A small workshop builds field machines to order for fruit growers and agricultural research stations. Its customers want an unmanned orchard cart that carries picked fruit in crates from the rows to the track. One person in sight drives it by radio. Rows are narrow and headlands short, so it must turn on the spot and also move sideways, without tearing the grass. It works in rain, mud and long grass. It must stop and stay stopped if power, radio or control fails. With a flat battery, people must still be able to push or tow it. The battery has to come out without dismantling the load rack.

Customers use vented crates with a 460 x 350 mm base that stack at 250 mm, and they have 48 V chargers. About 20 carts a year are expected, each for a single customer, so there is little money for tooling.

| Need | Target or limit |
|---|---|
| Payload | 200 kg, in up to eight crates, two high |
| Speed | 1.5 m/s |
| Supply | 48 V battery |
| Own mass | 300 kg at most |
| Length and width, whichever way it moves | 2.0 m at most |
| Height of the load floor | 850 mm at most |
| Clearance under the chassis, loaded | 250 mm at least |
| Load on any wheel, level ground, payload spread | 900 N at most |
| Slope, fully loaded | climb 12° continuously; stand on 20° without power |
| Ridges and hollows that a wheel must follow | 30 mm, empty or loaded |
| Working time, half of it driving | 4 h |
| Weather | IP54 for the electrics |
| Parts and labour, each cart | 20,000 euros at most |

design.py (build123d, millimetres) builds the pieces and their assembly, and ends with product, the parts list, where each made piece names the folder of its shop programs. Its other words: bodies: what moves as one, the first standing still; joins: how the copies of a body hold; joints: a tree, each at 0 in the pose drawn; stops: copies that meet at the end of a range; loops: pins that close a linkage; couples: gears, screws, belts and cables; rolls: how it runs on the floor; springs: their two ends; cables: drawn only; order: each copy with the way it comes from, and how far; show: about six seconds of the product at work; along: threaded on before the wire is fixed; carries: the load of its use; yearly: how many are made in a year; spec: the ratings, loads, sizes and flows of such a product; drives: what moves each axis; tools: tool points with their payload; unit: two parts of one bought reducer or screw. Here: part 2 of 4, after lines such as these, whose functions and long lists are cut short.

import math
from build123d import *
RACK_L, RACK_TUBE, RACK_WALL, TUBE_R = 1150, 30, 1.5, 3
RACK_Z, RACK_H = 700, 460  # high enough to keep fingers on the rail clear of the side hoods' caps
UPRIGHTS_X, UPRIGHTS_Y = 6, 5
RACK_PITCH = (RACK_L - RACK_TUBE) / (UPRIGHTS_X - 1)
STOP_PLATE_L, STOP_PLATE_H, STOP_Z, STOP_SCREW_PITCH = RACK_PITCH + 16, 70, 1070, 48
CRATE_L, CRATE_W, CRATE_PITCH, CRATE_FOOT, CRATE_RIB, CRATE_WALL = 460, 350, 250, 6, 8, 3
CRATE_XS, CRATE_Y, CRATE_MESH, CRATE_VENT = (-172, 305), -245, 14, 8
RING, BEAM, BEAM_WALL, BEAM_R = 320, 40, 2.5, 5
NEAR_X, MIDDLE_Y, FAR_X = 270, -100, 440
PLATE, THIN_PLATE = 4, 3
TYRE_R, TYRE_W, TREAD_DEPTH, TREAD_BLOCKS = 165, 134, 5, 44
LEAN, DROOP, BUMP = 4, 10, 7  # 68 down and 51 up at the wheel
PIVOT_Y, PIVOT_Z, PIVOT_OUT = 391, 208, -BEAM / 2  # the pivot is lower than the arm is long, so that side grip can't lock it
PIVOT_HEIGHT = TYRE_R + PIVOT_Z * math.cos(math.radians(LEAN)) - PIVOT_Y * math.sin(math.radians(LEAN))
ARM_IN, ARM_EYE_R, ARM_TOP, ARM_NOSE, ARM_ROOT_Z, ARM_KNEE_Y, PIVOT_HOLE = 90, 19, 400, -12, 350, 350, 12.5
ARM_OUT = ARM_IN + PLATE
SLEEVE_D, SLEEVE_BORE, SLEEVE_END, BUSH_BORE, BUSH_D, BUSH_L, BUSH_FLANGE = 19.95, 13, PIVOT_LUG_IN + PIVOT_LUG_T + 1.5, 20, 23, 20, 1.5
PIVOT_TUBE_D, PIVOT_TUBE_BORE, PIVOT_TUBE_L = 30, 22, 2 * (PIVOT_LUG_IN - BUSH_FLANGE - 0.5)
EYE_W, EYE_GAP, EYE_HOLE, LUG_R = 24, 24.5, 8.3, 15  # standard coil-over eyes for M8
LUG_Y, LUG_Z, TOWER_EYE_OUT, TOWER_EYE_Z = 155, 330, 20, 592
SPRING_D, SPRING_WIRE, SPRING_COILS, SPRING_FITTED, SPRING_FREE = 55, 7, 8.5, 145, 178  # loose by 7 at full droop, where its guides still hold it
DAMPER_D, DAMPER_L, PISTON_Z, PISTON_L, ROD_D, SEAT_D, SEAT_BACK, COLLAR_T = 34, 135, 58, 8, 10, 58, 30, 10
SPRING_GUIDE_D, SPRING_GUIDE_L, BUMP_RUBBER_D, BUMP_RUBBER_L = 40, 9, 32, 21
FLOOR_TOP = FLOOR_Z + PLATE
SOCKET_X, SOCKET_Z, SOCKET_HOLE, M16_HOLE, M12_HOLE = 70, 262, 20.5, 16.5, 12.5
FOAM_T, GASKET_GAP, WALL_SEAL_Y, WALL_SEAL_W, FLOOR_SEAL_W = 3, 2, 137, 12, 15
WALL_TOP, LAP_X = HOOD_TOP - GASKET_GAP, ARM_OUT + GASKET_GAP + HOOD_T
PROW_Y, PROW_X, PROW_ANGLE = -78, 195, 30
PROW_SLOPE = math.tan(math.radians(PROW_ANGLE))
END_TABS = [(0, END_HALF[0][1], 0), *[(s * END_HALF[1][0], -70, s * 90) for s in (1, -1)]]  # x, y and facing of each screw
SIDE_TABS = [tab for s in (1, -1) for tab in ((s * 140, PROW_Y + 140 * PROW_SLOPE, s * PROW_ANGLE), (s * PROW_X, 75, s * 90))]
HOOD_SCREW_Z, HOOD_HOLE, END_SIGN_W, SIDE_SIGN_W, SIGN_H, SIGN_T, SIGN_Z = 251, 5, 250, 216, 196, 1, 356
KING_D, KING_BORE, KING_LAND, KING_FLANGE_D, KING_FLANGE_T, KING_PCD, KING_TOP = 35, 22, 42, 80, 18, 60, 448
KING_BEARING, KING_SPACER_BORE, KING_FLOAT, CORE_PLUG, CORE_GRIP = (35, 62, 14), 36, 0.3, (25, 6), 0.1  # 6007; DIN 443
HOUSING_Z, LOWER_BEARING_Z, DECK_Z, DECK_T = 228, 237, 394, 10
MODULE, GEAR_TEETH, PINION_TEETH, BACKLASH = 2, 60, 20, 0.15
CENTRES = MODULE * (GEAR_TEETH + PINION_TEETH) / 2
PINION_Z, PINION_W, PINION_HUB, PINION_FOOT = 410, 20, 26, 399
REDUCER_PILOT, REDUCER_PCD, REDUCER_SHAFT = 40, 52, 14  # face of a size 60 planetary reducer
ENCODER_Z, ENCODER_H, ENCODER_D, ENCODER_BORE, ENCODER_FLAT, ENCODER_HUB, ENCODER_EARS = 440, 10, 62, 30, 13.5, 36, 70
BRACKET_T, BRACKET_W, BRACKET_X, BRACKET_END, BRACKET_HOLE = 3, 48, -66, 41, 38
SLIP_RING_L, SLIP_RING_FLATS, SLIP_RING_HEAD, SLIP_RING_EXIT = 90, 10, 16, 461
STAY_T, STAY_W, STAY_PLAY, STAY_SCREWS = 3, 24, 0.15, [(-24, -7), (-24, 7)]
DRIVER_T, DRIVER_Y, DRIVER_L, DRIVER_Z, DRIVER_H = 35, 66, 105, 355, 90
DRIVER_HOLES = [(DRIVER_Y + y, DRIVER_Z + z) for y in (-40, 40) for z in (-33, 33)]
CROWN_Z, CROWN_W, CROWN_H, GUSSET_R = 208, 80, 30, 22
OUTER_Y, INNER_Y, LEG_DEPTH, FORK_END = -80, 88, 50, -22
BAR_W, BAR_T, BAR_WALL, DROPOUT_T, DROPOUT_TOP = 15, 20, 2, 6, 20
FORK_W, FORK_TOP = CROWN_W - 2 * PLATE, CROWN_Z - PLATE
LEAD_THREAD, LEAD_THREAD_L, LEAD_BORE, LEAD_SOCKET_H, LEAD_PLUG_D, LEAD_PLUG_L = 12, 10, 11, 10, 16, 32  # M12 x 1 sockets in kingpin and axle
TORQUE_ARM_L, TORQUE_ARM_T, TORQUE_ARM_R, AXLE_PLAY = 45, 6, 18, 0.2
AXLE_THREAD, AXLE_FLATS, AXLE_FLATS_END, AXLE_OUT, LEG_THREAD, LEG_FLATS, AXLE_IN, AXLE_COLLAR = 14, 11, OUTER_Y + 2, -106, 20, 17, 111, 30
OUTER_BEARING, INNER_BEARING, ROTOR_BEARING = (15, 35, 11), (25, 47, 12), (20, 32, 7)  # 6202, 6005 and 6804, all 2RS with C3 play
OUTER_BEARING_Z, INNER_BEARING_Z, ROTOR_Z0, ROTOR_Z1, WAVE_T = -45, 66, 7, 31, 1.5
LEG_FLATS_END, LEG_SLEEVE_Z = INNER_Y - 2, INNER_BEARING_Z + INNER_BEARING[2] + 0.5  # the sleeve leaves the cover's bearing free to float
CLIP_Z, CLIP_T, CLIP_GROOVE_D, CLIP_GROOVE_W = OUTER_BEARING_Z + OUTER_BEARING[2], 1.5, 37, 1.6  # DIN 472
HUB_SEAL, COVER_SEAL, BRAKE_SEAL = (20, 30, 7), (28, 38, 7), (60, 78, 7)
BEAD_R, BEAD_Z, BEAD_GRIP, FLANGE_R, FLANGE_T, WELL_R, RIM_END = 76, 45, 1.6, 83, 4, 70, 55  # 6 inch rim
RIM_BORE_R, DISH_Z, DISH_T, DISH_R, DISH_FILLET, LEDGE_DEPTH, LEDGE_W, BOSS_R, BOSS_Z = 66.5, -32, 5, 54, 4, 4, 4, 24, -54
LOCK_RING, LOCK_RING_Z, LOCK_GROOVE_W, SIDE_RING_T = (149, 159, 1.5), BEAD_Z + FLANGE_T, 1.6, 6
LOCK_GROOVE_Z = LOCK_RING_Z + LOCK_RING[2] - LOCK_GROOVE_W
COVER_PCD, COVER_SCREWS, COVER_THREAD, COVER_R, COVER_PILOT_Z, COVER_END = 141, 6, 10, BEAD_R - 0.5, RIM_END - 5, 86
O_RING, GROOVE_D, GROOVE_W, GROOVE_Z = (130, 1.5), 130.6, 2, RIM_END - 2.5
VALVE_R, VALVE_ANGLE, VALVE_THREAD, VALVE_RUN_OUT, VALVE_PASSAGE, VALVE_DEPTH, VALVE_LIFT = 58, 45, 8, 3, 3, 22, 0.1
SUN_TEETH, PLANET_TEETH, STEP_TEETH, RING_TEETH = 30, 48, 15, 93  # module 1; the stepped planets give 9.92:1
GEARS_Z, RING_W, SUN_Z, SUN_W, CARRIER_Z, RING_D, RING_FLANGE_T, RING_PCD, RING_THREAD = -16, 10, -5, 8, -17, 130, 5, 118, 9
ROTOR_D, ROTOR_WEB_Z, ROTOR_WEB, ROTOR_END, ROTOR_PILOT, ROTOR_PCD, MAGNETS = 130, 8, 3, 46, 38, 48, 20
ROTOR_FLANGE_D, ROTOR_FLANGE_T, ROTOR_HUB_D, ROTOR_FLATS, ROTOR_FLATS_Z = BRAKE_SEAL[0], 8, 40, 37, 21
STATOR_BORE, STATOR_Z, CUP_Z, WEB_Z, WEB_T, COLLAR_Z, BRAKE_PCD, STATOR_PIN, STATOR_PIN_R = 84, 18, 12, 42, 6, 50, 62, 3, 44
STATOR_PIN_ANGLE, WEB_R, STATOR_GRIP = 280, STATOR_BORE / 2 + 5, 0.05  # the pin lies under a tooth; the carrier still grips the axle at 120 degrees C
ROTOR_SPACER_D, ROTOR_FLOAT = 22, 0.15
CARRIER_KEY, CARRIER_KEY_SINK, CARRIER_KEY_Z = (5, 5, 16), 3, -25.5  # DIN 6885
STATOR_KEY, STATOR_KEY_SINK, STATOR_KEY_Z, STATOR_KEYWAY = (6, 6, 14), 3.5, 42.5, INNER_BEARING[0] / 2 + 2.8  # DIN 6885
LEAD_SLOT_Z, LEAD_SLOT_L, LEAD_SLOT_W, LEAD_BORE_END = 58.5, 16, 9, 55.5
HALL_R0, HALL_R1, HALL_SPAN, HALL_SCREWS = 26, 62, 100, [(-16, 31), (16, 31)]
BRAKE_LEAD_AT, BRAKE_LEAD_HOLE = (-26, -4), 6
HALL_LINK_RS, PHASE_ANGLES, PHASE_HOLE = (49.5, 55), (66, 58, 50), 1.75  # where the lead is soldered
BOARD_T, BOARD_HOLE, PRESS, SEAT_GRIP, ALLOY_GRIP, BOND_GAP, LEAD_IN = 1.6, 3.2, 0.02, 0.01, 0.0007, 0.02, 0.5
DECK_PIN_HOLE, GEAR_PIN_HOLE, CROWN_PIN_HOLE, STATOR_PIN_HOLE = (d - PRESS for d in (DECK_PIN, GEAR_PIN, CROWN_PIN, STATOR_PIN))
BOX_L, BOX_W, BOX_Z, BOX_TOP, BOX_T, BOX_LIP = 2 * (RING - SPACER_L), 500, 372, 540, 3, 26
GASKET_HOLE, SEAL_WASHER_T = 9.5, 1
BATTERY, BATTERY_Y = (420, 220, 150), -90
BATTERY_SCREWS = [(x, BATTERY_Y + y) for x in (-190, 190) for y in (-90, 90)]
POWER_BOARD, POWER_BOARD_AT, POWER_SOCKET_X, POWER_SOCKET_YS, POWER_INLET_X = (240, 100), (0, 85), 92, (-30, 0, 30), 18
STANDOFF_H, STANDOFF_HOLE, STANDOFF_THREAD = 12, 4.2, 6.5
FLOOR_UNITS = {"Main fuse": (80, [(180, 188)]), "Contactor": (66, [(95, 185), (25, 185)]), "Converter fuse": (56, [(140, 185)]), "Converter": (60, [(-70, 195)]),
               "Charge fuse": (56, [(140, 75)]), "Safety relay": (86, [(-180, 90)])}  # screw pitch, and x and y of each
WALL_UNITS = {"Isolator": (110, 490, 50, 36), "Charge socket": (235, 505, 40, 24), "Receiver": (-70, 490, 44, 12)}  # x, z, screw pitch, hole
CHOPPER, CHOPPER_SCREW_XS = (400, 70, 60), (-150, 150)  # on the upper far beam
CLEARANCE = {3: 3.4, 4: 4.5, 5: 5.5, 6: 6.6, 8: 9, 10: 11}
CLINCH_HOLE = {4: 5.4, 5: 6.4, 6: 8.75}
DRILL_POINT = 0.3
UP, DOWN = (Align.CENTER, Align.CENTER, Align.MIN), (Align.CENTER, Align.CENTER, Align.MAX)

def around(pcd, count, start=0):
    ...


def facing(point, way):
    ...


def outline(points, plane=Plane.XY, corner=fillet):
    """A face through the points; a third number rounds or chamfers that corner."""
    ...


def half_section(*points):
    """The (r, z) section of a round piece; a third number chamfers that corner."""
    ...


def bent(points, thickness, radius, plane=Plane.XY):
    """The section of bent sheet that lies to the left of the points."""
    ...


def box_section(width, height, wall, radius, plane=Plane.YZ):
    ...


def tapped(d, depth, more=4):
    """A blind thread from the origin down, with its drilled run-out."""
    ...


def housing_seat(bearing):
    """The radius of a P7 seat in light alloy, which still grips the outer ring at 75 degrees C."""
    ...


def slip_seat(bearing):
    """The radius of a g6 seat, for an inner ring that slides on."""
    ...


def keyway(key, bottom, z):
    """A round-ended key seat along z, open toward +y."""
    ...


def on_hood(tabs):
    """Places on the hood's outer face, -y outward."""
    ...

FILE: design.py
def make_fork_gusset():
    """Rounds the corner between crown and leg, which is its origin; x runs toward the tyre."""
    reach, rim = GUSSET_R + 2, 3
    with BuildPart() as gusset:
        extrude(outline([(-BAR_T, 0), (reach, 0), (reach, -rim), (0, -rim, GUSSET_R), (0, -reach - rim), (-BAR_T, -reach - rim)]), PLATE)
    return gusset.part


def make_fork_bar():
    with BuildPart() as bar:
        extrude(box_section(BAR_W, BAR_T, BAR_WALL, TUBE_R, Plane.XY), FORK_TOP - FORK_END)
    return bar.part


def axle_slot(thread, flats, plane=Plane.XY):
    """Takes the axle's flats, and is open below."""
    with BuildSketch(plane) as slot:
        Circle(thread / 2)
        Rectangle(thread, -FORK_END + 1, align=(Align.CENTER, Align.MAX))
        Rectangle(flats + AXLE_PLAY, -4 * FORK_END, mode=Mode.INTERSECT)
        add(outline([(-flats / 2 - 2.1, FORK_END - 1), (flats / 2 + 2.1, FORK_END - 1), (0, FORK_END + flats / 2 + 1.1)]))
    return slot.sketch


def make_dropout():
    half = FORK_W / 2 - BAR_W
    with BuildPart() as dropout:
        extrude(outline([(-half, FORK_END), (half, FORK_END), (half, DROPOUT_TOP), (-half, DROPOUT_TOP)]), DROPOUT_T)
        extrude(axle_slot(AXLE_THREAD, AXLE_FLATS), DROPOUT_T, dir=(0, 0, 1), mode=Mode.SUBTRACT)
    return dropout.part


def make_fork_leg():
    """A folded channel that shelters the wheel's lead."""
    half, back = FORK_W / 2, INNER_Y + LEG_DEPTH
    with BuildPart() as leg:
        extrude(bent([(-half, back), (-half, INNER_Y), (half, INNER_Y), (half, back)], PLATE, PLATE, Plane.XY.offset(FORK_END)), FORK_TOP - FORK_END)
        extrude(axle_slot(LEG_THREAD, LEG_FLATS, Plane.XZ.offset(-INNER_Y)), PLATE, dir=(0, 1, 0), mode=Mode.SUBTRACT)
        with Locations(facing((0, INNER_Y, TORQUE_ARM_L), (0, -1, 0))):
            Hole(CLINCH_HOLE[6] / 2)
    return leg.part


def make_torque_arm():
    """Takes the motor's reaction from the axle's flats, and keeps the wheel in the fork."""
    with BuildPart() as arm:
        with BuildSketch():
            Circle(TORQUE_ARM_R)
            with Locations((0, TORQUE_ARM_L / 2)):
                SlotCenterToCenter(TORQUE_ARM_L, 18, rotation=90)
            with Locations((0, TORQUE_ARM_L)):
                Circle(CLEARANCE[6] / 2, mode=Mode.SUBTRACT)
        extrude(amount=TORQUE_ARM_T)
        with BuildSketch():
            Circle((LEG_THREAD + AXLE_PLAY) / 2)
            Rectangle(LEG_FLATS + AXLE_PLAY, 2 * LEG_THREAD, mode=Mode.INTERSECT)
        extrude(amount=TORQUE_ARM_T, mode=Mode.SUBTRACT)
    return arm.part


# Wheel with its geared hub motor
def make_axle():
    """M14 x 1.5 and M20 x 1.5 with flats, both nuts at 40 N m; the cores enter by the slot in the collar, from the socket in its end."""
    outer, rotor, inner = slip_seat(OUTER_BEARING), slip_seat(ROTOR_BEARING), slip_seat(INNER_BEARING)
    thread, leg, collar = AXLE_THREAD / 2, LEG_THREAD / 2, AXLE_COLLAR / 2
    pilot, stator = ((INNER_BEARING[0] + s * STATOR_GRIP) / 2 for s in (-1, 1))  # the stator's carrier finds its key on the pilot, and is then pressed home
    bore, thread_end, collar_end, socket_end = LEAD_BORE / 2, OUTER_Y + 6, INNER_BEARING_Z - WAVE_T, AXLE_IN - LEAD_THREAD_L
    with BuildPart() as axle:
        revolve(half_section((0, AXLE_OUT + 2), (2, AXLE_OUT), (thread, AXLE_OUT, 1.2), (thread, thread_end), (outer, thread_end + 0.5), (outer, CARRIER_Z),
                             (rotor, CARRIER_Z, 0.3), (rotor, ROTOR_Z1), (rotor + 1.5, ROTOR_Z1), (rotor + 1.5, ROTOR_Z1 + 1), (pilot, ROTOR_Z1 + 2),
                             (pilot, WEB_Z - 1), (stator, WEB_Z), (stator, COLLAR_Z), (collar, COLLAR_Z, 0.3), (collar, collar_end, 0.3), (inner, collar_end),
                             (inner, LEG_SLEEVE_Z, 0.4), (leg, LEG_SLEEVE_Z), (leg, AXLE_IN, 1.2), (LEAD_THREAD / 2, AXLE_IN), (LEAD_THREAD / 2, socket_end), (bore, socket_end),
                             (bore, LEAD_BORE_END), (0, LEAD_BORE_END - LEAD_BORE * DRILL_POINT)))
        for flats, start, end in ((AXLE_FLATS, AXLE_OUT, AXLE_FLATS_END), (LEG_FLATS, LEG_FLATS_END, AXLE_IN)):
            with Locations(*[(s * (flats / 2 + 2), 0, start) for s in (1, -1)]):
                Box(4, LEG_THREAD, end - start, align=UP, mode=Mode.SUBTRACT)
        with PolarLocations(0, 2, -90):
            add(keyway(CARRIER_KEY, OUTER_BEARING[0] / 2 - CARRIER_KEY_SINK, CARRIER_KEY_Z), mode=Mode.SUBTRACT)
        add(keyway(STATOR_KEY, INNER_BEARING[0] / 2 - STATOR_KEY_SINK, STATOR_KEY_Z), mode=Mode.SUBTRACT)
        add(keyway((LEAD_SLOT_W, 0, LEAD_SLOT_L), 0, LEAD_SLOT_Z), mode=Mode.SUBTRACT)
    return axle.part


def seal_track(shaft, seal, start, end):
    """Its long chamfer leads into the seal's lip."""
    bore, r = shaft / 2 + 0.05, seal[0] / 2
    with BuildPart() as sleeve:
        revolve(half_section((bore, start, 0.3), (r, start, 0.3), (r, end, 0.6), (bore, end, 0.5)))
    return sleeve.part


def make_axle_sleeve():
    """Passes the nut's clamp to the outer bearing."""
    return seal_track(OUTER_BEARING[0], HUB_SEAL, OUTER_Y, OUTER_BEARING_Z)


def make_leg_sleeve():
    """Passes the nut's clamp to the axle's shoulder."""
    return seal_track(LEG_THREAD, COVER_SEAL, INNER_Y, LEG_SLEEVE_Z)


def make_rotor_spacer():
    """Lies inside the sun gear, against the planet carrier, and keeps the rotor's bearings at the axle's shoulder."""
    bore, r, end = ROTOR_BEARING[0] / 2 + 0.05, ROTOR_SPACER_D / 2, ROTOR_Z0 - ROTOR_FLOAT
    with BuildPart() as spacer:
        revolve(half_section((bore, CARRIER_Z, 0.3), (r, CARRIER_Z), (r, end), (bore, end, 0.3)))
    return spacer.part


VALVE = facing((VALVE_R, 0, DISH_Z - VALVE_R + DISH_R), (-math.sin(math.radians(VALVE_ANGLE)), 0, -math.cos(math.radians(VALVE_ANGLE))))
RING_SCREWS, COVER_HOLES = around(RING_PCD, 6, 30), around(COVER_PCD, COVER_SCREWS, 30)
STATOR_PIN_AT = around(2 * STATOR_PIN_R, 1, STATOR_PIN_ANGLE)[0]


def make_rim():
    """Rim, dish and motor shell in one. Its second flange is the side ring, so the tyre slides off over the closed motor. The outer bearing locates the wheel."""
    face, seal, seat, floor, gear = -BEAD_Z - FLANGE_T, HUB_SEAL[1] / 2, housing_seat(OUTER_BEARING), DISH_Z + DISH_T, RING_D / 2 + 0.02
    ledge = DISH_R + DISH_Z - face - LEDGE_DEPTH
    with BuildPart() as rim:
        revolve(half_section((seal, BOSS_Z, 0.5), (BOSS_R, BOSS_Z, 1), (BOSS_R, DISH_Z), (DISH_R, DISH_Z), (ledge, face + LEDGE_DEPTH), (ledge + LEDGE_W, face + LEDGE_DEPTH),
                             (ledge + LEDGE_W + LEDGE_DEPTH, face), (FLANGE_R, face, 1), (FLANGE_R, -BEAD_Z, 1), (BEAD_R, -BEAD_Z), (BEAD_R, -32), (WELL_R, -27), (WELL_R, 14),
                             (BEAD_R, 27), (BEAD_R, RIM_END, 0.5), (RIM_BORE_R, RIM_END, 0.5), (RIM_BORE_R, GEARS_Z + 8), (gear, GEARS_Z + 6), (gear, GEARS_Z),
                             (RING_PCD / 2 - 5, GEARS_Z), (RING_PCD / 2 - 7, floor), (seat, floor, 1), (seat, OUTER_BEARING_Z), (seal, OUTER_BEARING_Z)))
        fillet(rim.edges().sort_by_distance((BOSS_R, 0, DISH_Z)).filter_by(GeomType.CIRCLE)[0], DISH_FILLET)
        with Locations((0, 0, CLIP_Z)):
            Cylinder(CLIP_GROOVE_D / 2, CLIP_GROOVE_W, align=UP, mode=Mode.SUBTRACT)
        with Locations((0, 0, LOCK_GROOVE_Z)):
            add(make_ring(LOCK_RING[0], 2 * FLANGE_R, LOCK_GROOVE_W), mode=Mode.SUBTRACT)
        for places, z, depth in ((COVER_HOLES, RIM_END, COVER_THREAD), (RING_SCREWS, GEARS_Z, RING_THREAD)):
            with Locations(*[(*at, z) for at in places]):
                add(tapped(4, depth), mode=Mode.SUBTRACT)
        with Locations(VALVE):
            add(tapped(6, VALVE_THREAD, VALVE_RUN_OUT), mode=Mode.SUBTRACT)
            Cylinder(3, 1, mode=Mode.SUBTRACT)
            Cylinder(VALVE_PASSAGE / 2, VALVE_DEPTH, align=DOWN, mode=Mode.SUBTRACT)
    return rim.part


def make_side_ring():
    """The tyre's loose flange. The air pushes its recess over the lock ring, which so comes out only when the tyre is let down."""
    bore, recess, back = BEAD_R + 0.1, LOCK_RING[1] / 2 + 0.2, BEAD_Z + SIDE_RING_T
    with BuildPart() as ring:
        revolve(half_section((bore, BEAD_Z, 0.5), (FLANGE_R, BEAD_Z, 1), (FLANGE_R, back, 0.5), (recess, back, 0.3), (recess, LOCK_RING_Z), (bore, LOCK_RING_Z)))
    return ring.part


def make_hub_cover():
    """Smaller than the bead seat. Its bearing floats on the axle, against a wave washer."""
    seal, seat, pilot, face = COVER_SEAL[1] / 2, housing_seat(INNER_BEARING), RIM_BORE_R - 0.07, RIM_END + FLANGE_T
    shoulder = INNER_BEARING_Z + INNER_BEARING[2]
    with BuildPart() as cover:
        revolve(half_section((pilot - 3.5, COVER_PILOT_Z), (pilot, COVER_PILOT_Z, 0.5), (pilot, RIM_END), (COVER_R, RIM_END, 0.5), (COVER_R, face, 1), (pilot - 1, face),
                             (pilot - 6, face + 5), (seat + 5, INNER_BEARING_Z + 1), (seat + 5, COVER_END, 1), (seal, COVER_END, 0.5),
                             (seal, shoulder), (seat, shoulder), (seat, INNER_BEARING_Z - 2), (seat + 1, INNER_BEARING_Z - 3), (pilot - 8, face + 1), (pilot - 3.5, face - 3)))
        with Locations((0, 0, GROOVE_Z - GROOVE_W / 2)):
            add(make_ring(GROOVE_D, 2 * RIM_BORE_R, GROOVE_W), mode=Mode.SUBTRACT)
        with Locations(*[(*at, face) for at in COVER_HOLES]):
            Hole(CLEARANCE[4] / 2)
    return cover.part


def make_rotor_hub():
    """Carries rotor and sun gear on its flange, whose rim is the brake seal's track; its flats drive the brake's disc."""
    seat, web, flange = housing_seat(ROTOR_BEARING), ROTOR_WEB_Z + ROTOR_WEB, ROTOR_WEB_Z + ROTOR_WEB + ROTOR_FLANGE_T
    low, high = ROTOR_Z0 + ROTOR_BEARING[2], ROTOR_Z1 - ROTOR_BEARING[2]
    with BuildPart() as hub:
        revolve(half_section((seat, ROTOR_Z0, 0.3), (ROTOR_PILOT / 2 - 0.02, ROTOR_Z0, 0.3), (ROTOR_PILOT / 2 - 0.02, web), (ROTOR_FLANGE_D / 2, web, 0.3),
                             (ROTOR_FLANGE_D / 2, flange, 1), (ROTOR_HUB_D / 2, flange), (ROTOR_HUB_D / 2, ROTOR_Z1, 0.5), (seat, ROTOR_Z1, 0.3), (seat, high),
                             (seat - 1.5, high), (seat - 1.5, low), (seat, low)))
        with Locations(*[(s * (ROTOR_FLATS / 2 + 2), 0, ROTOR_FLATS_Z) for s in (1, -1)]):
            Box(4, ROTOR_HUB_D, ROTOR_Z1, align=UP, mode=Mode.SUBTRACT)
        with Locations(*[(*at, web) for at in around(ROTOR_PCD, 3, 90)]):
            Hole(2)  # M4
    return hub.part


def make_stator_carrier():
    """A cup: the stator sits on it, clocked to the Hall board on its back by a pin; the brake sits in it, shut off from the gears' grease by a seal."""
    bore, r, back, seal, seal_end = INNER_BEARING[0] / 2, STATOR_BORE / 2, WEB_Z + WEB_T, BRAKE_SEAL[1] / 2, CUP_Z + BRAKE_SEAL[2]
    with BuildPart() as carrier:
        revolve(half_section((seal, CUP_Z, 0.5), (r - BOND_GAP, CUP_Z, 0.5), (r - BOND_GAP, WEB_Z), (WEB_R, WEB_Z), (WEB_R, back, 0.5), (bore + 6, back), (bore + 6, COLLAR_Z, 0.5),
                             (bore, COLLAR_Z, 0.5), (bore, WEB_Z), (seal - 0.5, WEB_Z), (seal - 0.5, seal_end), (seal, seal_end)))
        with Locations((0, 0, WEB_Z)):
            Box(STATOR_KEY[0], STATOR_KEYWAY, 30, align=(Align.CENTER, Align.MIN, Align.CENTER), mode=Mode.SUBTRACT)
        for places, d in ((around(BRAKE_PCD, 3, 30), CLEARANCE[4]), (HALL_SCREWS, 3), ([BRAKE_LEAD_AT], BRAKE_LEAD_HOLE), ([STATOR_PIN_AT], STATOR_PIN_HOLE)):
            with Locations(*[(*at, WEB_Z) for at in places]):
                Cylinder(d / 2, WEB_T, align=UP, mode=Mode.SUBTRACT)
    return carrier.part


def make_hall_board():
    with BuildPart() as board:
        revolve(half_section((HALL_R0, 0), (HALL_R1, 0), (HALL_R1, BOARD_T), (HALL_R0, BOARD_T)).rotate(Axis.Z, 90 - HALL_SPAN / 2), revolution_arc=HALL_SPAN)
        with Locations(*HALL_SCREWS):
            Hole(BOARD_HOLE / 2)
        for r in HALL_LINK_RS:
            with Locations(*[around(2 * r, 1, angle)[0] for angle in PHASE_ANGLES]):
                Hole(PHASE_HOLE / 2)
    return board.part


# Bought: wheel
def make_tyre():
    """Tubeless turf tyre with five rows of blocks."""
    w, crown = TYRE_W / 2, lambda z, less=0: (math.sqrt((TYRE_R - less) ** 2 - z * z), z)
    with BuildPart() as tyre:
        with BuildSketch(Plane.XZ):
            with BuildLine():
                for s in (1, -1):
                    Polyline((BEAD_R + 10, s * (BEAD_Z - 8)), (BEAD_R - BEAD_GRIP, s * (BEAD_Z - 12)), (BEAD_R - BEAD_GRIP, s * BEAD_Z), (FLANGE_R + 1, s * BEAD_Z))
                    ThreePointArc((FLANGE_R + 1, s * BEAD_Z), (122, s * w), (146, s * (w - 4)))
                    ThreePointArc((146, s * (w - 4)), (153, s * (w - 10)), crown(s * 48))
                    ThreePointArc((BEAD_R + 10, s * (BEAD_Z - 8)), (122, s * (w - 4)), crown(s * 52, 10))
                ThreePointArc(crown(-48), crown(0), crown(48))
                ThreePointArc(crown(-52, 10), crown(0, 10), crown(52, 10))
            make_face()
            with Locations(*[crown(z) for z in (-33, -11, 11, 33)]):
                Rectangle(2 * TREAD_DEPTH - 2, 4, mode=Mode.SUBTRACT)
        revolve()
        rows = [(0, 0, 0), (22, 0.5, 8), (-22, 0.5, -8), (44, 0, 16), (-44, 0, -16), (62, 0, 50), (-62, 0, -50)]  # z, stagger, tilt
        with Locations(*[Rot(0, 0, 360 * (k + 0.25 + shift) / TREAD_BLOCKS) * Pos(crown(z, 4 * (abs(z) > w - 10))[0], 0, z) * Rot(0, -tilt, 0)
                         for z, shift, tilt in rows for k in range(TREAD_BLOCKS)]):
            Box(2 * TREAD_DEPTH, 6, 24, mode=Mode.SUBTRACT)
    return tyre.part


def make_valve():
    with BuildPart() as valve:
        revolve(half_section((1, -6), (3, -6), (3, 0), (4.5, 0), (4.5, 4), (3.5, 6), (3.5, 16), (4.5, 16), (4.5, 27, 1), (0, 27), (0, 24), (1, 24)))
    return valve.part


def make_stator():
    """18 wound teeth, and a notch in the bore under one of them, where the flux passes round it."""
    r, length = STATOR_BORE / 2, WEB_Z - STATOR_Z
    with BuildPart() as stator:
        with BuildSketch(Plane.XY.offset(STATOR_Z)):
            Circle(58)
            with PolarLocations(53, 18, 10):
                Rectangle(12, 2.5, mode=Mode.SUBTRACT)
            Circle(r, mode=Mode.SUBTRACT)
            with PolarLocations(r, 1, STATOR_PIN_ANGLE):
                Rectangle(2 * (STATOR_PIN_R - r) + STATOR_PIN + 0.4, STATOR_PIN + 0.1, mode=Mode.SUBTRACT)
        extrude(amount=length)
        with Locations((0, 0, STATOR_Z + length / 2)), PolarLocations(51.5, 18):
            Box(8, 13, length + 7)
    return stator.part


def make_rotor():
    """A closed steel cup lined with magnets, which reach past the stator to the Hall latches."""
    r, web = ROTOR_D / 2, ROTOR_WEB_Z + ROTOR_WEB
    with BuildPart() as rotor:
        revolve(half_section((ROTOR_PILOT / 2, ROTOR_WEB_Z), (r, ROTOR_WEB_Z, 1), (r, ROTOR_END), (r - 3, ROTOR_END), (r - 3, web), (ROTOR_PILOT / 2, web)))
        with Locations((0, 0, STATOR_Z)), PolarLocations(r - 4.2, MAGNETS):
            Box(4, 15, ROTOR_END - STATOR_Z, align=UP)
        with Locations(*[(*at, ROTOR_WEB_Z) for at in around(ROTOR_PCD, 3, 90)]):
            Cylinder(CLEARANCE[4] / 2, ROTOR_WEB, align=UP, mode=Mode.SUBTRACT)
    return rotor.part


SUN_FLANGE_Z, PLANET_PIN_R = ROTOR_WEB_Z - 3, 4
PLANETS = around(SUN_TEETH + PLANET_TEETH, 3, 90)


def make_sun_gear():
    r, flange, pilot, bore = SUN_TEETH / 2 - 0.1, ROTOR_FLANGE_D / 2, ROTOR_PILOT / 2, ROTOR_SPACER_D / 2 + 0.5
    with BuildPart() as sun:
        revolve(half_section((bore, SUN_Z), (r, SUN_Z, 0.5), (r, SUN_FLANGE_Z), (flange, SUN_FLANGE_Z), (flange, ROTOR_WEB_Z), (pilot, ROTOR_WEB_Z),
                             (pilot, ROTOR_Z0 - 0.5), (bore, ROTOR_Z0 - 0.5)))
        with Locations(*[facing((*at, SUN_FLANGE_Z), (0, 0, -1)) for at in around(ROTOR_PCD, 3, 90)]):
            CounterSinkHole(CLEARANCE[4] / 2, 4.5, 3, 90)
    return sun.part


def make_planet_carrier():
    """Held on the axle by two keys; the planets run on its three headed pins. Its bore's chamfer clears the axle's corner."""
    bore, start, top = OUTER_BEARING[0] / 2 + 0.01, CLIP_Z, SUN_Z + SUN_W + 0.1
    with BuildPart() as carrier:
        revolve(half_section((bore, start), (10.5, start), (10.5, start + 1), (12, start + 1), (12, start + 3), (14, start + 3), (14, -24), (45, -24), (45, CARRIER_Z),
                             (bore, CARRIER_Z, 0.5)))
        with Locations(*[(*at, CARRIER_Z) for at in PLANETS]):
            Cylinder(PLANET_PIN_R + 1.5, GEARS_Z - CARRIER_Z - 0.1, align=UP)
            Cylinder(PLANET_PIN_R - 0.03, top - CARRIER_Z, align=UP)
        with Locations(*[(*at, top) for at in PLANETS]):
            Cylinder(PLANET_PIN_R + 2, 1.5, align=UP)
        with Locations((0, 0, CARRIER_Z)):
            Box(2 * (bore + 2.3), CARRIER_KEY[0], 40, mode=Mode.SUBTRACT)
    return carrier.part


def make_planet():
    """The sun drives its large gear, and its small one drives the ring."""
    large, small, top = PLANET_TEETH / 2 - 0.1, STEP_TEETH / 2 - 0.1, SUN_Z + SUN_W
    with BuildPart() as planet:
        revolve(half_section((PLANET_PIN_R, GEARS_Z), (small, GEARS_Z, 0.5), (small, SUN_Z), (large, SUN_Z, 0.5), (large, top, 0.5), (large - 4, top), (large - 5, top - 4),
                             (small + 1, top - 4), (small, top), (PLANET_PIN_R, top)))
    return planet.part


def make_ring_gear():
    """Piloted in the rim, and screwed to it by its flange."""
    r, bore, flange = RING_D / 2, RING_TEETH / 2 + 0.1, GEARS_Z + RING_FLANGE_T
    with BuildPart() as ring:
        revolve(half_section((bore, GEARS_Z), (r, GEARS_Z, 0.5), (r, flange), (bore + 5, flange), (bore + 5, GEARS_Z + RING_W), (bore, GEARS_Z + RING_W)))
        with Locations(*[(*at, flange) for at in RING_SCREWS]):
            Hole(CLEARANCE[4] / 2)
    return ring.part


def make_brake():
    """Magnet body, armature and end plate."""
    bore, low, high = ROTOR_HUB_D / 2 + 2, ROTOR_FLATS_Z + 2.8, ROTOR_FLATS_Z + 7.2
    with BuildPart() as brake:
        revolve(half_section((bore, ROTOR_FLATS_Z), (38, ROTOR_FLATS_Z), (38, WEB_Z), (17, WEB_Z), (17, ROTOR_Z1 + 1), (bore, ROTOR_Z1 + 1), (bore, high), (35, high), (35, low), (bore, low)))
        with Locations(*[(*at, WEB_Z) for at in around(BRAKE_PCD, 3, 30)]):
            Cylinder(2, 9, align=DOWN, mode=Mode.SUBTRACT)
    return brake.part


def make_brake_disc():
    with BuildPart() as disc:
        with BuildSketch(Plane.XY.offset(ROTOR_FLATS_Z + 3)):
            Circle(34)
        extrude(amount=4)
        with BuildSketch():
            Circle(ROTOR_HUB_D / 2 + 0.1)
            Rectangle(ROTOR_FLATS + 0.2, 2 * ROTOR_HUB_D, mode=Mode.INTERSECT)
        extrude(amount=ROTOR_Z1, mode=Mode.SUBTRACT)
    return disc.part


# Bought: steering and suspension
SERVO_PLUG, SERVO_SHAFT_END = (36, -18, -130), PINION_Z + PINION_W - DECK_Z - 1


def make_steering_servo():
    """Its origin is the reducer's face."""
    with BuildPart() as servo:
        with BuildSketch(Plane.XY.offset(-150)):
            Rectangle(60, 60)
            Circle(38, mode=Mode.INTERSECT)
        extrude(amount=100)
        revolve(half_section((0, -50), (30, -50), (30, 0, 0.5), (REDUCER_PILOT / 2 - 0.02, 0), (REDUCER_PILOT / 2 - 0.02, 3), (8.55, 3), (8.55, -30), (0, -30)))
        with Locations(SERVO_PLUG):
            Box(10, 16, 16, align=(Align.MAX, Align.CENTER, Align.CENTER))
        with Locations(*around(REDUCER_PCD, 4, 45)):
            Cylinder(2.5, 12, align=DOWN, mode=Mode.SUBTRACT)
    return servo.part


def make_servo_shaft():
    r, shoulder = REDUCER_SHAFT / 2 - 0.01, PINION_FOOT - DECK_Z
    with BuildPart() as shaft:
        revolve(half_section((0, -29.9), (8.5, -29.9), (8.5, shoulder), (r, shoulder), (r, SERVO_SHAFT_END, 0.5), (2.5, SERVO_SHAFT_END),
                             (2.5, SERVO_SHAFT_END - 13), (0, SERVO_SHAFT_END - 13)))
        with Locations((0, r - 0.5, shoulder + 4)):
            Box(4.98, 5, 22, align=UP)
    return shaft.part

def make_encoder():
    with BuildPart() as encoder:
        revolve(half_section((ENCODER_HUB / 2 + 0.05, 0), (ENCODER_D / 2, 0), (ENCODER_D / 2, ENCODER_H, 1), (ENCODER_HUB / 2 + 0.05, ENCODER_H)))
        with BuildSketch():
            SlotCenterToCenter(ENCODER_EARS, 10)
            Circle(ENCODER_D / 2 - 5, mode=Mode.SUBTRACT)
            with Locations(*around(ENCODER_EARS, 2)):
                Circle(CLEARANCE[3] / 2, mode=Mode.SUBTRACT)
        extrude(amount=3)
        with Locations(*[(*at, ENCODER_H) for at in STAY_SCREWS]):
            Cylinder(1.5, 6, align=DOWN, mode=Mode.SUBTRACT)
    return encoder.part


def make_encoder_hub():
    length = KING_TOP - ENCODER_Z + BRACKET_T
    with BuildPart() as hub:
        add(make_ring(ENCODER_BORE + 0.02, ENCODER_HUB, length))
        with Locations((0, ENCODER_FLAT + 1.02)):
            Box(14, 2, length, align=UP)
    return hub.part


def make_slip_ring():
    """The capsule, which turns with the kingpin; its origin is the kingpin's top."""
    r = KING_BORE / 2 - 0.05
    with BuildPart() as capsule:
        revolve(half_section((0, -SLIP_RING_L), (r, -SLIP_RING_L, 1), (r, 0), (r + 2, 0), (r + 2, 1), (4.05, 1), (4.05, -20), (0, -20)))
    return capsule.part


def make_slip_ring_head():
    """Stands still, held by its flats; its cores leave at the side."""
    r, neck, top = SLIP_RING_HEAD / 2, ENCODER_Z + ENCODER_H - KING_TOP + STAY_T + 1.5, SLIP_RING_EXIT - KING_TOP + 6
    with BuildPart() as head:
        revolve(half_section((0, -19.9), (4, -19.9), (4, 1.1), (r, 1.1), (r, top, 1), (0, top)))
        with Locations(*[(0, s * (SLIP_RING_FLATS / 2 + 2), 1) for s in (1, -1)]):
            Box(SLIP_RING_HEAD, 4, neck - 1, align=UP, mode=Mode.SUBTRACT)
    return head.part


def make_wall_seal():
    """Foam tape up one post of the arm, over the back wall and down the other."""
    x, top = ARM_OUT + FOAM_T, WALL_TOP + FOAM_T
    with BuildPart() as seal:
        extrude(outline([(ARM_OUT, FLOOR_TOP), (x, FLOOR_TOP), (x, top, FOAM_T), (-x, top, FOAM_T), (-x, FLOOR_TOP), (-ARM_OUT, FLOOR_TOP), (-ARM_OUT, WALL_TOP), (ARM_OUT, WALL_TOP)],
                        Plane.XZ.offset(-WALL_SEAL_Y)), WALL_SEAL_W, dir=(0, 1, 0))
    return seal.part


DRIVER_X, PLUG_H = ARM_IN - DRIVER_T / 2, 8
DRIVER_TOP, DRIVER_FOOT = DRIVER_Z + DRIVER_H / 2 + PLUG_H, DRIVER_Z - DRIVER_H / 2 - PLUG_H
WHEEL_PLUG, ENCODER_PLUG, SERVO_SOCKET, SUPPLY_PLUG = (DRIVER_X, 24), (DRIVER_X, 60), (DRIVER_X, CENTRES + SERVO_PLUG[1]), (SOCKET_X, 84)


def make_driver():
    """Finned case with four keyed plugs."""
    with BuildPart() as driver:
        with Locations((DRIVER_X, DRIVER_Y, DRIVER_Z)):
            Box(DRIVER_T, DRIVER_L, DRIVER_H)
        with Locations((ARM_IN - DRIVER_T, DRIVER_Y, DRIVER_Z)), GridLocations(0, 12, 1, 8):
            Box(12, 7, DRIVER_H, mode=Mode.SUBTRACT)
        with Locations(*[(*at, DRIVER_TOP) for at in (WHEEL_PLUG, ENCODER_PLUG)], *[(*at, DRIVER_FOOT + PLUG_H) for at in (SERVO_SOCKET, SUPPLY_PLUG)]):
            Cylinder(7, PLUG_H, align=DOWN)
        with Locations(*[facing((ARM_IN, *at), (1, 0, 0)) for at in DRIVER_HOLES]):
            Cylinder(2, 9, align=DOWN, mode=Mode.SUBTRACT)
    return driver.part


def swung(angle):
    """The module's frame in its tower's, with the arm raised from where it stands."""
    return Pos(0, -PIVOT_OUT, PIVOT_HEIGHT) * Rot(-LEAN - angle, 0, 0) * Pos(0, -PIVOT_Y, -PIVOT_Z)


def damper_line(angle=0):
    return (swung(angle) * Pos(0, LUG_Y, LUG_Z)).position - Vector(0, -TOWER_EYE_OUT, TOWER_EYE_Z)


EYE_TO_EYE = damper_line().length
EXTENSION, COMPRESSION = damper_line(-DROOP).length - EYE_TO_EYE, EYE_TO_EYE - damper_line(BUMP).length
ROD_SEAT_Z = EYE_TO_EYE - SEAT_BACK
SPRING_Z = ROD_SEAT_Z - SPRING_FITTED


def make_damper_body():
    """Along z from its eye, which is small enough for the collar's thread to pass; its stroke ends the arm's travel."""
    low, high, rod = PISTON_Z - COMPRESSION, PISTON_Z + PISTON_L + EXTENSION, ROD_D / 2 + 0.03
    with BuildPart() as body:
        revolve(half_section((0, 0), (8, 0), (8, 22), (DAMPER_D / 2, 24), (DAMPER_D / 2, DAMPER_L, 1), (rod, DAMPER_L), (rod, high), (11, high), (11, low), (0, low)))
        with Locations(Rot(0, 90, 0)):
            Cylinder(8.5, EYE_W)
            Hole(4.1)
    return body.part


def make_damper_rod():
    r, seat = ROD_D / 2, ROD_SEAT_Z
    with BuildPart() as rod:
        revolve(half_section((0, PISTON_Z), (10.95, PISTON_Z), (10.95, PISTON_Z + PISTON_L), (r, PISTON_Z + PISTON_L), (r, seat - SPRING_GUIDE_L),
                             (SPRING_GUIDE_D / 2, seat - SPRING_GUIDE_L), (SPRING_GUIDE_D / 2, seat), (SEAT_D / 2, seat), (SEAT_D / 2, seat + 4), (8, seat + 9), (8, EYE_TO_EYE), (0, EYE_TO_EYE)))
        with Locations(Pos(0, 0, EYE_TO_EYE) * Rot(0, 90, 0)):
            Cylinder(8.5, EYE_W)
            Hole(4.1)
    return rod.part


def make_bump_rubber():
    """Hangs on the rod under the spring's seat, and takes the last 8 of the stroke."""
    r, bore, end = BUMP_RUBBER_D / 2, ROD_D / 2, -BUMP_RUBBER_L
    with BuildPart() as rubber:
        revolve(half_section((bore, end), (r - 5, end), (r, end + 12), (r - 2, end + 16), (r, end + 20), (r, 0), (bore, 0)))
    return rubber.part


def make_spring_collar():
    """Screws along the damper's body to set the preload."""
    with BuildPart() as collar:
        revolve(half_section((DAMPER_D / 2, -COLLAR_T), (SEAT_D / 2, -COLLAR_T), (SEAT_D / 2, 0), (SPRING_GUIDE_D / 2, 0), (SPRING_GUIDE_D / 2, SPRING_GUIDE_L),
                             (DAMPER_D / 2, SPRING_GUIDE_L)))
        with PolarLocations(SEAT_D / 2, 6):
            Box(5, 6, 2 * COLLAR_T, mode=Mode.SUBTRACT)
    return collar.part


def make_spring():
    with BuildPart() as spring:
        with BuildSketch():
            Circle(SPRING_D / 2)
            Circle(SPRING_D / 2 - SPRING_WIRE, mode=Mode.SUBTRACT)
        extrude(amount=SPRING_FITTED)
    return spring.part


def make_pivot_bush():
    bore, r, flange = BUSH_BORE / 2, BUSH_D / 2 + PRESS, PIVOT_TUBE_D / 2
    with BuildPart() as bush:
        revolve(half_section((bore, BUSH_FLANGE, 0.5), (flange, BUSH_FLANGE, 0.5), (flange, 0), (r, 0), (r, BUSH_FLANGE - BUSH_L, 0.4), (bore, BUSH_FLANGE - BUSH_L, 0.4)))
    return bush.part


# Bought: electrics and load
UNIT_AT = {name: places[0] for name, (_, places) in FLOOR_UNITS.items()}
BATTERY_PLUS, BATTERY_MINUS, CHARGE_PORT = (UNIT_AT["Main fuse"][0], 448), (-POWER_INLET_X, 440), (UNIT_AT["Charge fuse"][0], 425)
BAY_FLOOR, BATTERY_BACK = BOX_Z + BOX_T, BATTERY_Y + BATTERY[1] / 2
FUSE_STUDS, FUSE_H, CONTACTOR_STUDS, CONTACTOR_H, CONVERTER_H, ISOLATOR_STUDS, ISOLATOR_L, SOCKET_L, RECEIVER_L = 54, 36, 28, 62, 32, 30, 50, 32, 22
BRANCH_STUDS, BRANCH_H, RELAY_H = 34, 26, 55


def make_battery():
    """With a sunken handle at each end of its top."""
    top = BAY_FLOOR + BATTERY[2]
    with BuildPart() as battery:
        with BuildSketch(Plane.XY.offset(BAY_FLOOR)):
            with Locations((0, BATTERY_Y)):
                RectangleRounded(*BATTERY[:2], 8)
        extrude(amount=BATTERY[2])
        with BuildSketch(Plane.XY.offset(top)):
            with Locations((0, BATTERY_Y)), GridLocations(BATTERY[0] - 120, 0, 2, 1):
                RectangleRounded(80, 120, 10)
        extrude(amount=-45, mode=Mode.SUBTRACT)
        with Locations((0, BATTERY_Y, top - 8)), GridLocations(BATTERY[0] - 120, 0, 2, 1):
            Cylinder(7, 122, rotation=(90, 0, 0))
        with Locations(*[facing((x, BATTERY_BACK, z), (0, 1, 0)) for x, z in (BATTERY_PLUS, BATTERY_MINUS, CHARGE_PORT)]):
            Cylinder(9, PLUG_H, align=UP)
        with Locations(*[(*at, BAY_FLOOR) for at in BATTERY_SCREWS]):
            Cylinder(4, 16, align=UP, mode=Mode.SUBTRACT)
    return battery.part


def unit_holes(name):
    return around(FLOOR_UNITS[name][0], 2, 90)


def unit_case(width, length, height, holes):
    """A case on z = 0 with M4 inserts in its base."""
    with BuildPart() as case:
        with BuildSketch():
            RectangleRounded(width, length, 4)
        extrude(amount=height)
        with Locations(*holes):
            Cylinder(2, 9, align=UP, mode=Mode.SUBTRACT)
    return case.part


def make_converter():
    with BuildPart() as converter:
        add(unit_case(74, 74, CONVERTER_H, unit_holes("Converter")))
        with Locations((0, 0, CONVERTER_H)), GridLocations(8, 0, 8, 1):
            Box(4, 44, 16, mode=Mode.SUBTRACT)
    return converter.part


def make_contactor():
    with BuildPart() as contactor:
        add(unit_case(40, 80, 11, unit_holes("Contactor")))
        Cylinder(27, CONTACTOR_H - 10, align=UP)
        with Locations(*around(CONTACTOR_STUDS, 2, 90)):
            Cylinder(5, CONTACTOR_H, align=UP)
    return contactor.part


def make_main_fuse():
    with BuildPart() as holder:
        add(unit_case(36, 96, FUSE_H - 10, unit_holes("Main fuse")))
        with Locations(*around(FUSE_STUDS, 2, 90)):
            Cylinder(6, FUSE_H, align=UP)
    return holder.part


def make_branch_fuse():
    with BuildPart() as holder:
        add(unit_case(24, 68, BRANCH_H - 8, unit_holes("Charge fuse")))
        with Locations(*around(BRANCH_STUDS, 2, 90)):
            Cylinder(5, BRANCH_H, align=UP)
    return holder.part


def make_safety_relay():
    """With a raised block along the middle of its top."""
    with BuildPart() as relay:
        add(unit_case(46, 100, RELAY_H, unit_holes("Safety relay")))
        with Locations((0, 0, RELAY_H - 1)):
            Box(16, 92, 9, align=UP)
    return relay.part


def make_chopper():
    """Switch and resistor in one louvred guard; its back lies on z = 0."""
    length, height, depth = CHOPPER
    with BuildPart() as chopper:
        with BuildSketch():
            RectangleRounded(length, height, 4)
        extrude(amount=depth)
        with Locations((0, 0, depth)), GridLocations(14, 0, 25, 1):
            Box(6, height - 20, 6, mode=Mode.SUBTRACT)
        with Locations(*[(x, 0) for x in CHOPPER_SCREW_XS]):
            Cylinder(4, 14, align=UP, mode=Mode.SUBTRACT)
    return chopper.part


def make_isolator():
    """Behind the wall for z over 0; its knob passes through."""
    with BuildPart() as isolator:
        add(unit_case(62, 62, ISOLATOR_L - 10, around(WALL_UNITS["Isolator"][2], 2)))
        with Locations(*[(*at, 20) for at in around(ISOLATOR_STUDS, 2)]):
            Cylinder(5, ISOLATOR_L - 20, align=UP)
        Cylinder(17, 12, align=DOWN)
        Box(10, 32, 28, align=DOWN)
    return isolator.part


def make_charge_socket():
    with BuildPart() as socket:
        add(unit_case(50, 34, 11, around(WALL_UNITS["Charge socket"][2], 2)))
        revolve(half_section((0, SOCKET_L), (11.5, SOCKET_L), (11.5, -16, 1), (9, -16), (9, -4), (0, -4)))
    return socket.part


def make_receiver():
    """Its stub aerial stands out through the wall."""
    with BuildPart() as receiver:
        add(unit_case(56, 40, RECEIVER_L, around(WALL_UNITS["Receiver"][2], 2)))
        revolve(half_section((0, 0), (5.5, 0), (5.5, -20), (4, -24), (4, -80, 2), (0, -80)))
    return receiver.part


STOP_BOX, STOP_BOX_H = 68, 50


def make_stop_box():
    with BuildPart() as box:
        add(unit_case(STOP_BOX, STOP_BOX, STOP_BOX_H, around(STOP_SCREW_PITCH, 2)))
        with Locations((0, 0, STOP_BOX_H)):
            Hole(11, 25)
    return box.part


def make_stop_button():
    with BuildPart() as button:
        revolve(outline([(0, -25), (11, -25), (11, 0), (14, 0), (14, 18), (20, 18), (20, 30, 7), (0, 32)], Plane.XZ))
    return button.part


def vented_panel(plane, width, columns, rows):
    """One wall of the crate, as a face with its grid of vents."""
    low, high = CRATE_FOOT + 1, CRATE_FOOT + CRATE_PITCH - 1
    square = lambda x, z, w, h: Wire.make_polygon([plane.from_local_coords((x + u * w / 2, z + v * h / 2)) for u, v in ((-1, -1), (1, -1), (1, 1), (-1, 1))])
    vents = [square((k - (columns - 1) / 2) * CRATE_MESH, z, CRATE_VENT, CRATE_VENT) for k in range(columns) for z in rows]
    return Face(square(0, (low + high) / 2, width, high - low), vents + [square(0, 198, 110, 30)] * (rows[-1] < 180))


def make_crate():
    """Vented stacking crate with a hand hole at each end; its foot nests in the rim below."""
    length, width, top = CRATE_L - 2 * CRATE_RIB, CRATE_W - 2 * CRATE_RIB, CRATE_PITCH + CRATE_FOOT
    rows = [z + k * CRATE_MESH for z, count in ((24, 4), (94, 5), (176, 4)) for k in range(count)]
    posts = 2 * CRATE_WALL
    with BuildPart() as crate:
        with BuildSketch(Plane.XY.offset(CRATE_FOOT)):
            RectangleRounded(length + posts, width + posts, 15)
            RectangleRounded(length - posts, width - posts, 9, mode=Mode.SUBTRACT)
            Rectangle(370, CRATE_W, mode=Mode.SUBTRACT)
            Rectangle(CRATE_L, 260, mode=Mode.SUBTRACT)
        extrude(amount=CRATE_PITCH)
        with BuildSketch(*[Plane.XY.offset(z) for z in (CRATE_FOOT, 79, 162, 226, top - CRATE_WALL)]):
            RectangleRounded(CRATE_L, CRATE_W, 12 + CRATE_RIB)
            RectangleRounded(length - posts, width - posts, 9, mode=Mode.SUBTRACT)
        extrude(amount=CRATE_WALL)
        with Locations((0, 0, 226)), GridLocations(74, width + CRATE_RIB - 2, 6, 2):
            Box(CRATE_WALL, CRATE_RIB, top - 226, align=UP)
        with BuildSketch():
            RectangleRounded(length - posts - 2, width - posts - 2, 8)
        extrude(amount=CRATE_FOOT)
        with Locations((0, 0, CRATE_FOOT)):
            Box(length - 2, width - 26, CRATE_WALL, align=UP)
        walls = [(Plane.XZ.offset(y), 372, 25, rows) for y in (width / 2 - 2.5, -width / 2)] + [(Plane.YZ.offset(x), 262, 17, rows[:9]) for x in (length / 2 - 2.5, -length / 2)]
        add([Solid.extrude(vented_panel(*wall), wall[0].z_dir * 2.5) for wall in walls])
    return crate.part


# Bought: standard parts
def make_ring(bore, outside, width):
    with BuildPart() as ring:
        with BuildSketch():
            Circle(outside / 2)
            Circle(bore / 2, mode=Mode.SUBTRACT)
        extrude(amount=width)
    return ring.part


def make_inner_ring(bore, outside, width):
    return make_ring(bore, bore + 0.32 * (outside - bore), width)


def make_outer_ring(bore, outside, width):
    return make_ring(bore + 0.32 * (outside - bore) + 0.2, outside, width)


def make_lip_seal(bore, outside, width):
    r, lip = outside / 2 + 0.1, bore / 2 - 0.1
    with BuildPart() as seal:
        revolve(half_section((r, 0, 0.4), (r, width), (r - 1.5, width), (r - 1.5, 1.5), (lip + 1.8, 1.5), (lip + 1.8, width - 2), (lip, width - 2), (lip, width - 3), (lip + 0.8, 0)))
    return seal.part


def make_screw(kind, d, length):
    """ISO 4762 cap, ISO 7380 button or ISO 10642 countersunk head."""
    head = {"cap": {3: 5.5, 4: 7, 5: 8.5, 6: 10, 8: 13, 10: 16}, "button": {4: 7.6, 5: 9.5, 6: 10.5, 8: 14}, "sunk": {4: 8.96}}[kind][d] / 2
    top, shape = {"cap": (d, [(d / 2, 0), (head, 0), (head, d, d / 10)]),
                  "button": (0.55 * d, [(d / 2, 0), (head, 0), (head, 0.1 * d), (0.75 * head, 0.4 * d), (0.4 * d, 0.55 * d)]),
                  "sunk": (0, [(d / 2, d / 2 - head), (head, 0)])}[kind]
    with BuildPart() as screw:
        revolve(half_section((0, -length), (d / 2, -length, d / 10), *shape, (0, top)))
        with BuildSketch(Plane.XY.offset(top)):
            RegularPolygon((0.4 if kind == "cap" else 0.3) * d, 6, major_radius=False)
        extrude(amount=-0.4 * d, mode=Mode.SUBTRACT)
    return screw.part


def make_nut(d, flats, height):
    with BuildPart() as nut:
        with BuildSketch():
            RegularPolygon(flats / 2, 6, major_radius=False)
            Circle(d / 2, mode=Mode.SUBTRACT)
        extrude(amount=height)
    return nut.part


def make_nyloc(d, flats, height, overall):
    with BuildPart() as nut:
        add(make_nut(d, flats, height))
        revolve(half_section((d / 2, height), (0.47 * flats, height), (0.4 * flats, overall), (d / 2, overall)))
    return nut.part


def make_hex_bolt(d, length, flats, height):
    with BuildPart() as bolt:
        with BuildSketch():
            RegularPolygon(flats / 2, 6, major_radius=False)
        extrude(amount=height)
        Cylinder(d / 2, length, align=DOWN)
    return bolt.part


def make_lock_nut():
    """KMK 7, with its four hook slots."""
    with BuildPart() as nut:
        add(make_ring(KING_D, 52, 9))
        with PolarLocations(26, 4):
            Box(4, 5, 20, mode=Mode.SUBTRACT)
    return nut.part


def make_key(width, height, length):
    """Along z, its underside on y = 0."""
    with BuildPart() as key:
        with BuildSketch(Plane.XZ):
            SlotOverall(length - 0.1, width - 0.02, rotation=90)
        extrude(amount=-height)
    return key.part


def make_dowel(d, length):
    r = (d + SEAT_GRIP) / 2  # m6
    with BuildPart() as dowel:
        revolve(half_section((0, 0), (r, 0, 0.6), (r, length, 0.6), (0, length)))
    return dowel.part


def make_o_ring(bore, cord):
    with BuildPart() as ring:
        Torus((bore + cord) / 2, cord / 2)
    return ring.part


def make_seal_washer(d, outside):
    """A steel ring with a rubber lip that lies on the screw."""
    return make_ring(d, outside, SEAL_WASHER_T)


def make_circlip():
    """Open at one side; its lugs are left off."""
    with BuildPart() as clip:
        add(make_ring(30, CLIP_GROOVE_D, CLIP_T))
        with Locations((CLIP_GROOVE_D / 2, 0)):
            Box(12, 8, 2 * CLIP_T, mode=Mode.SUBTRACT)
    return clip.part


def make_lock_ring():
    """Split, so that it is wound into its groove."""
    with BuildPart() as ring:
        add(make_ring(*LOCK_RING))
        with Locations((LOCK_RING[1] / 2, 0)):
            Box(16, 6, 2 * LOCK_RING[2], mode=Mode.SUBTRACT)
    return ring.part


def make_core_plug():
    r = (CORE_PLUG[0] + CORE_GRIP) / 2
    with BuildPart() as plug:
        revolve(half_section((r - 1, -5), (r, -5), (r, 0, 0.5), (0, 0), (0, -1), (r - 1, -1)))
    return plug.part


HARNESS_BACK, HARNESS_NOSE, HARNESS_PLUG_L = 14, 18, 40


def make_harness_socket():
    """Put in from inside with its tail on, so that no plug passes a hole; its flange lies on z = 0."""
    with BuildPart() as socket:
        revolve(half_section((0, -HARNESS_BACK), (9, -HARNESS_BACK, 1), (9, -3), (13, -3), (13, 0), (10, 0), (10, HARNESS_NOSE, 0.5), (0, HARNESS_NOSE)))
    return socket.part


def make_harness_plug():
    """Its coupling ring screws over the socket's nose."""
    with BuildPart() as plug:
        revolve(half_section((10, -8), (12, -8, 0.5), (12, 8, 0.5), (10.5, 8), (10.5, HARNESS_PLUG_L - 10), (7, HARNESS_PLUG_L), (0, HARNESS_PLUG_L), (0, 0), (10, 0)))
    return plug.part


def make_lead_socket():
    """Slimmer than the flats of the axle, so that torque arm and nut pass over it."""
    r = LEAD_THREAD / 2
    with BuildPart() as socket:
        revolve(half_section((0, -8), (r, -8, 0.5), (r, 0), (r + 1.5, 0), (r + 1.5, LEAD_SOCKET_H, 0.5), (r, LEAD_SOCKET_H), (r, 2), (0, 2)))
    return socket.part


def make_lead_plug():
    r, body = LEAD_THREAD / 2, LEAD_PLUG_D / 2
    with BuildPart() as plug:
        revolve(half_section((0, -7), (r, -7, 0.5), (r, 0), (body, 0), (body, LEAD_PLUG_L - 8), (5.5, LEAD_PLUG_L), (0, LEAD_PLUG_L)))
    return plug.part


def make_axle_plug():
    """Angled: the lead leaves toward -y, up the fork's leg."""
    r, body = LEAD_THREAD / 2, LEAD_PLUG_D / 2
    with BuildPart() as plug:
        revolve(half_section((0, -7), (r, -7, 0.5), (r, 0), (body, 0), (body, LEAD_PLUG_D, 2), (0, LEAD_PLUG_D)))
        with Locations(facing((0, 0, body), (0, -1, 0))):
            Cylinder(body - 1.5, LEAD_PLUG_L, align=UP)
    return plug.part


def make_breather():
    with BuildPart() as breather:
        revolve(half_section((0, -9), (6, -9, 0.5), (6, 0), (7.5, 0), (7.5, 7, 1.5), (0, 7)))
        add(make_nut(10, 17, 3.5))
    return breather.part


SOCKET_H, STOP_PLUG_L = 14, 40


def make_stop_socket():
    with BuildPart() as socket:
        revolve(half_section((0, -8), (8, -8), (8, 0), (7.5, 0), (7.5, SOCKET_H), (6, SOCKET_H), (6, SOCKET_H - 9), (0, SOCKET_H - 9)))
        add(make_nut(10, 19, 3.5))
    return socket.part


def make_release_socket():
    """Shown with its cap on."""
    with BuildPart() as socket:
        revolve(half_section((0, -8), (8, -8), (8, 0), (7.5, 0), (7.5, SOCKET_H), (8.5, SOCKET_H), (8.5, SOCKET_H + 8, 1), (0, SOCKET_H + 8)))
        add(make_nut(10, 19, 3.5))
    return socket.part


def make_stop_plug():
    with BuildPart() as plug:
        revolve(half_section((0, -8), (6, -8, 0.5), (6, 0), (7.5, 0), (7.5, 12), (7, 12), (7, STOP_PLUG_L - 12), (4.5, STOP_PLUG_L), (0, STOP_PLUG_L)))
    return plug.part


def make_clinch_nut(d, outside, height):
    shank = CLINCH_HOLE[d] / 2
    with BuildPart() as nut:
        revolve(half_section((d / 2, -0.9), (shank, -0.9), (shank, 0), (outside / 2, 0), (outside / 2, height), (d / 2, height)))
    return nut.part


def make_blind_nut():
    """Its closed end keeps the rain out of the hood."""
    with BuildPart() as nut:
        add(make_clinch_nut(4, 7.4, 11))
        with Locations((0, 0, 11)):
            Cylinder(2, 2.5, align=DOWN)
    return nut.part


def make_standoff():
    with BuildPart() as standoff:
        Cylinder(STANDOFF_HOLE / 2, STANDOFF_H, align=UP)
        with Locations((0, 0, STANDOFF_H)):
            Hole(1.5, STANDOFF_THREAD)
    return standoff.part


def make_tube_plug():
    # The ribs that grip the tube are left off
    with BuildPart() as plug:
        with BuildSketch():
            RectangleRounded(BEAM, BEAM, BEAM_R)
        extrude(amount=3)
        extrude(box_section(BEAM - 2 * BEAM_WALL, BEAM - 2 * BEAM_WALL, 1.5, BEAM_R - BEAM_WALL, Plane.XY), -12)
    return plug.part


# Where the modules stand: the tower's foot, the way it faces, and the steering angle for turning on the spot
STATIONS = [(s * x, y, s * turn, s * steer) for s in (1, -1) for x, y, turn, steer in ((NEAR_X, -RING, 0, 22), (RING, MIDDLE_Y, 90, -8), (FAR_X, RING, 180, -32))]
MODULES = range(len(STATIONS))
SIDES = [i for i in MODULES if abs(STATIONS[i][2]) == 90]
ENDS = [i for i in MODULES if i not in SIDES]
STEER = [station[3] for station in STATIONS]
TOWERS = [Pos(x, y) * Rot(0, 0, turn) for x, y, turn, _ in STATIONS]
ARMS = [tower * swung(0) for tower in TOWERS]
FORKS = [arm * Rot(0, 0, steer) for arm, steer in zip(ARMS, STEER)]
HUBS = [fork * Rot(-90, 0, 0) for fork in FORKS]
PINIONS = [arm * Pos(0, CENTRES) * Rot(0, 0, 180 / PINION_TEETH - steer * GEAR_TEETH / PINION_TEETH) for arm, steer in zip(ARMS, STEER)]
DAMPERS = [tower * Plane((0, -TOWER_EYE_OUT, TOWER_EYE_Z), x_dir=(1, 0, 0), z_dir=damper_line()).location for tower in TOWERS]
LUG_SIDES = [math.copysign(1, x) for x, *_ in STATIONS]  # the side of each tower from which its pivot's sleeve and bolt go in
PIVOTS = [arm * Pos(0, PIVOT_Y, PIVOT_Z) * Rot(0, 90 * side, 0) for arm, side in zip(ARMS, LUG_SIDES)]
EYES = [damper * Pos(0, 0, z) * Rot(0, 90, 0) for damper in DAMPERS for z in (0, EYE_TO_EYE)]
END_ARMS, SIDE_ARMS = [ARMS[i] for i in ENDS], [ARMS[i] for i in SIDES]
TABS = [SIDE_TABS if i in SIDES else END_TABS for i in MODULES]
SIGNS = [(-math.copysign(PROW_X / 2, x), PROW_Y + PROW_X / 2 * PROW_SLOPE, -math.copysign(PROW_ANGLE, x)) if i in SIDES else END_TABS[0] for i, (x, *_) in enumerate(STATIONS)]

FLIP, ACROSS, ON_EDGE = Rot(180, 0, 0), Plane.YZ.location, Plane.XZ.location
SIGN_FACES = [arm * place * Pos(0, 0, SIGN_Z) * ON_EDGE for arm, place in zip(ARMS, on_hood(SIGNS))]
RAIL_ZS, DECK_LEVEL = (RACK_Z + RACK_TUBE / 2, RACK_Z + RACK_H - RACK_TUBE / 2), RACK_Z + RACK_TUBE
GRID_X = [(k - (UPRIGHTS_X - 1) / 2) * RACK_PITCH for k in range(UPRIGHTS_X)]
GRID_Y = [(k - (UPRIGHTS_Y - 1) / 2) * RACK_PITCH for k in range(UPRIGHTS_Y)]
UPRIGHTS = [(x, y) for y in GRID_Y for x in GRID_X if abs(x) == GRID_X[-1] or abs(y) == GRID_Y[-1]]
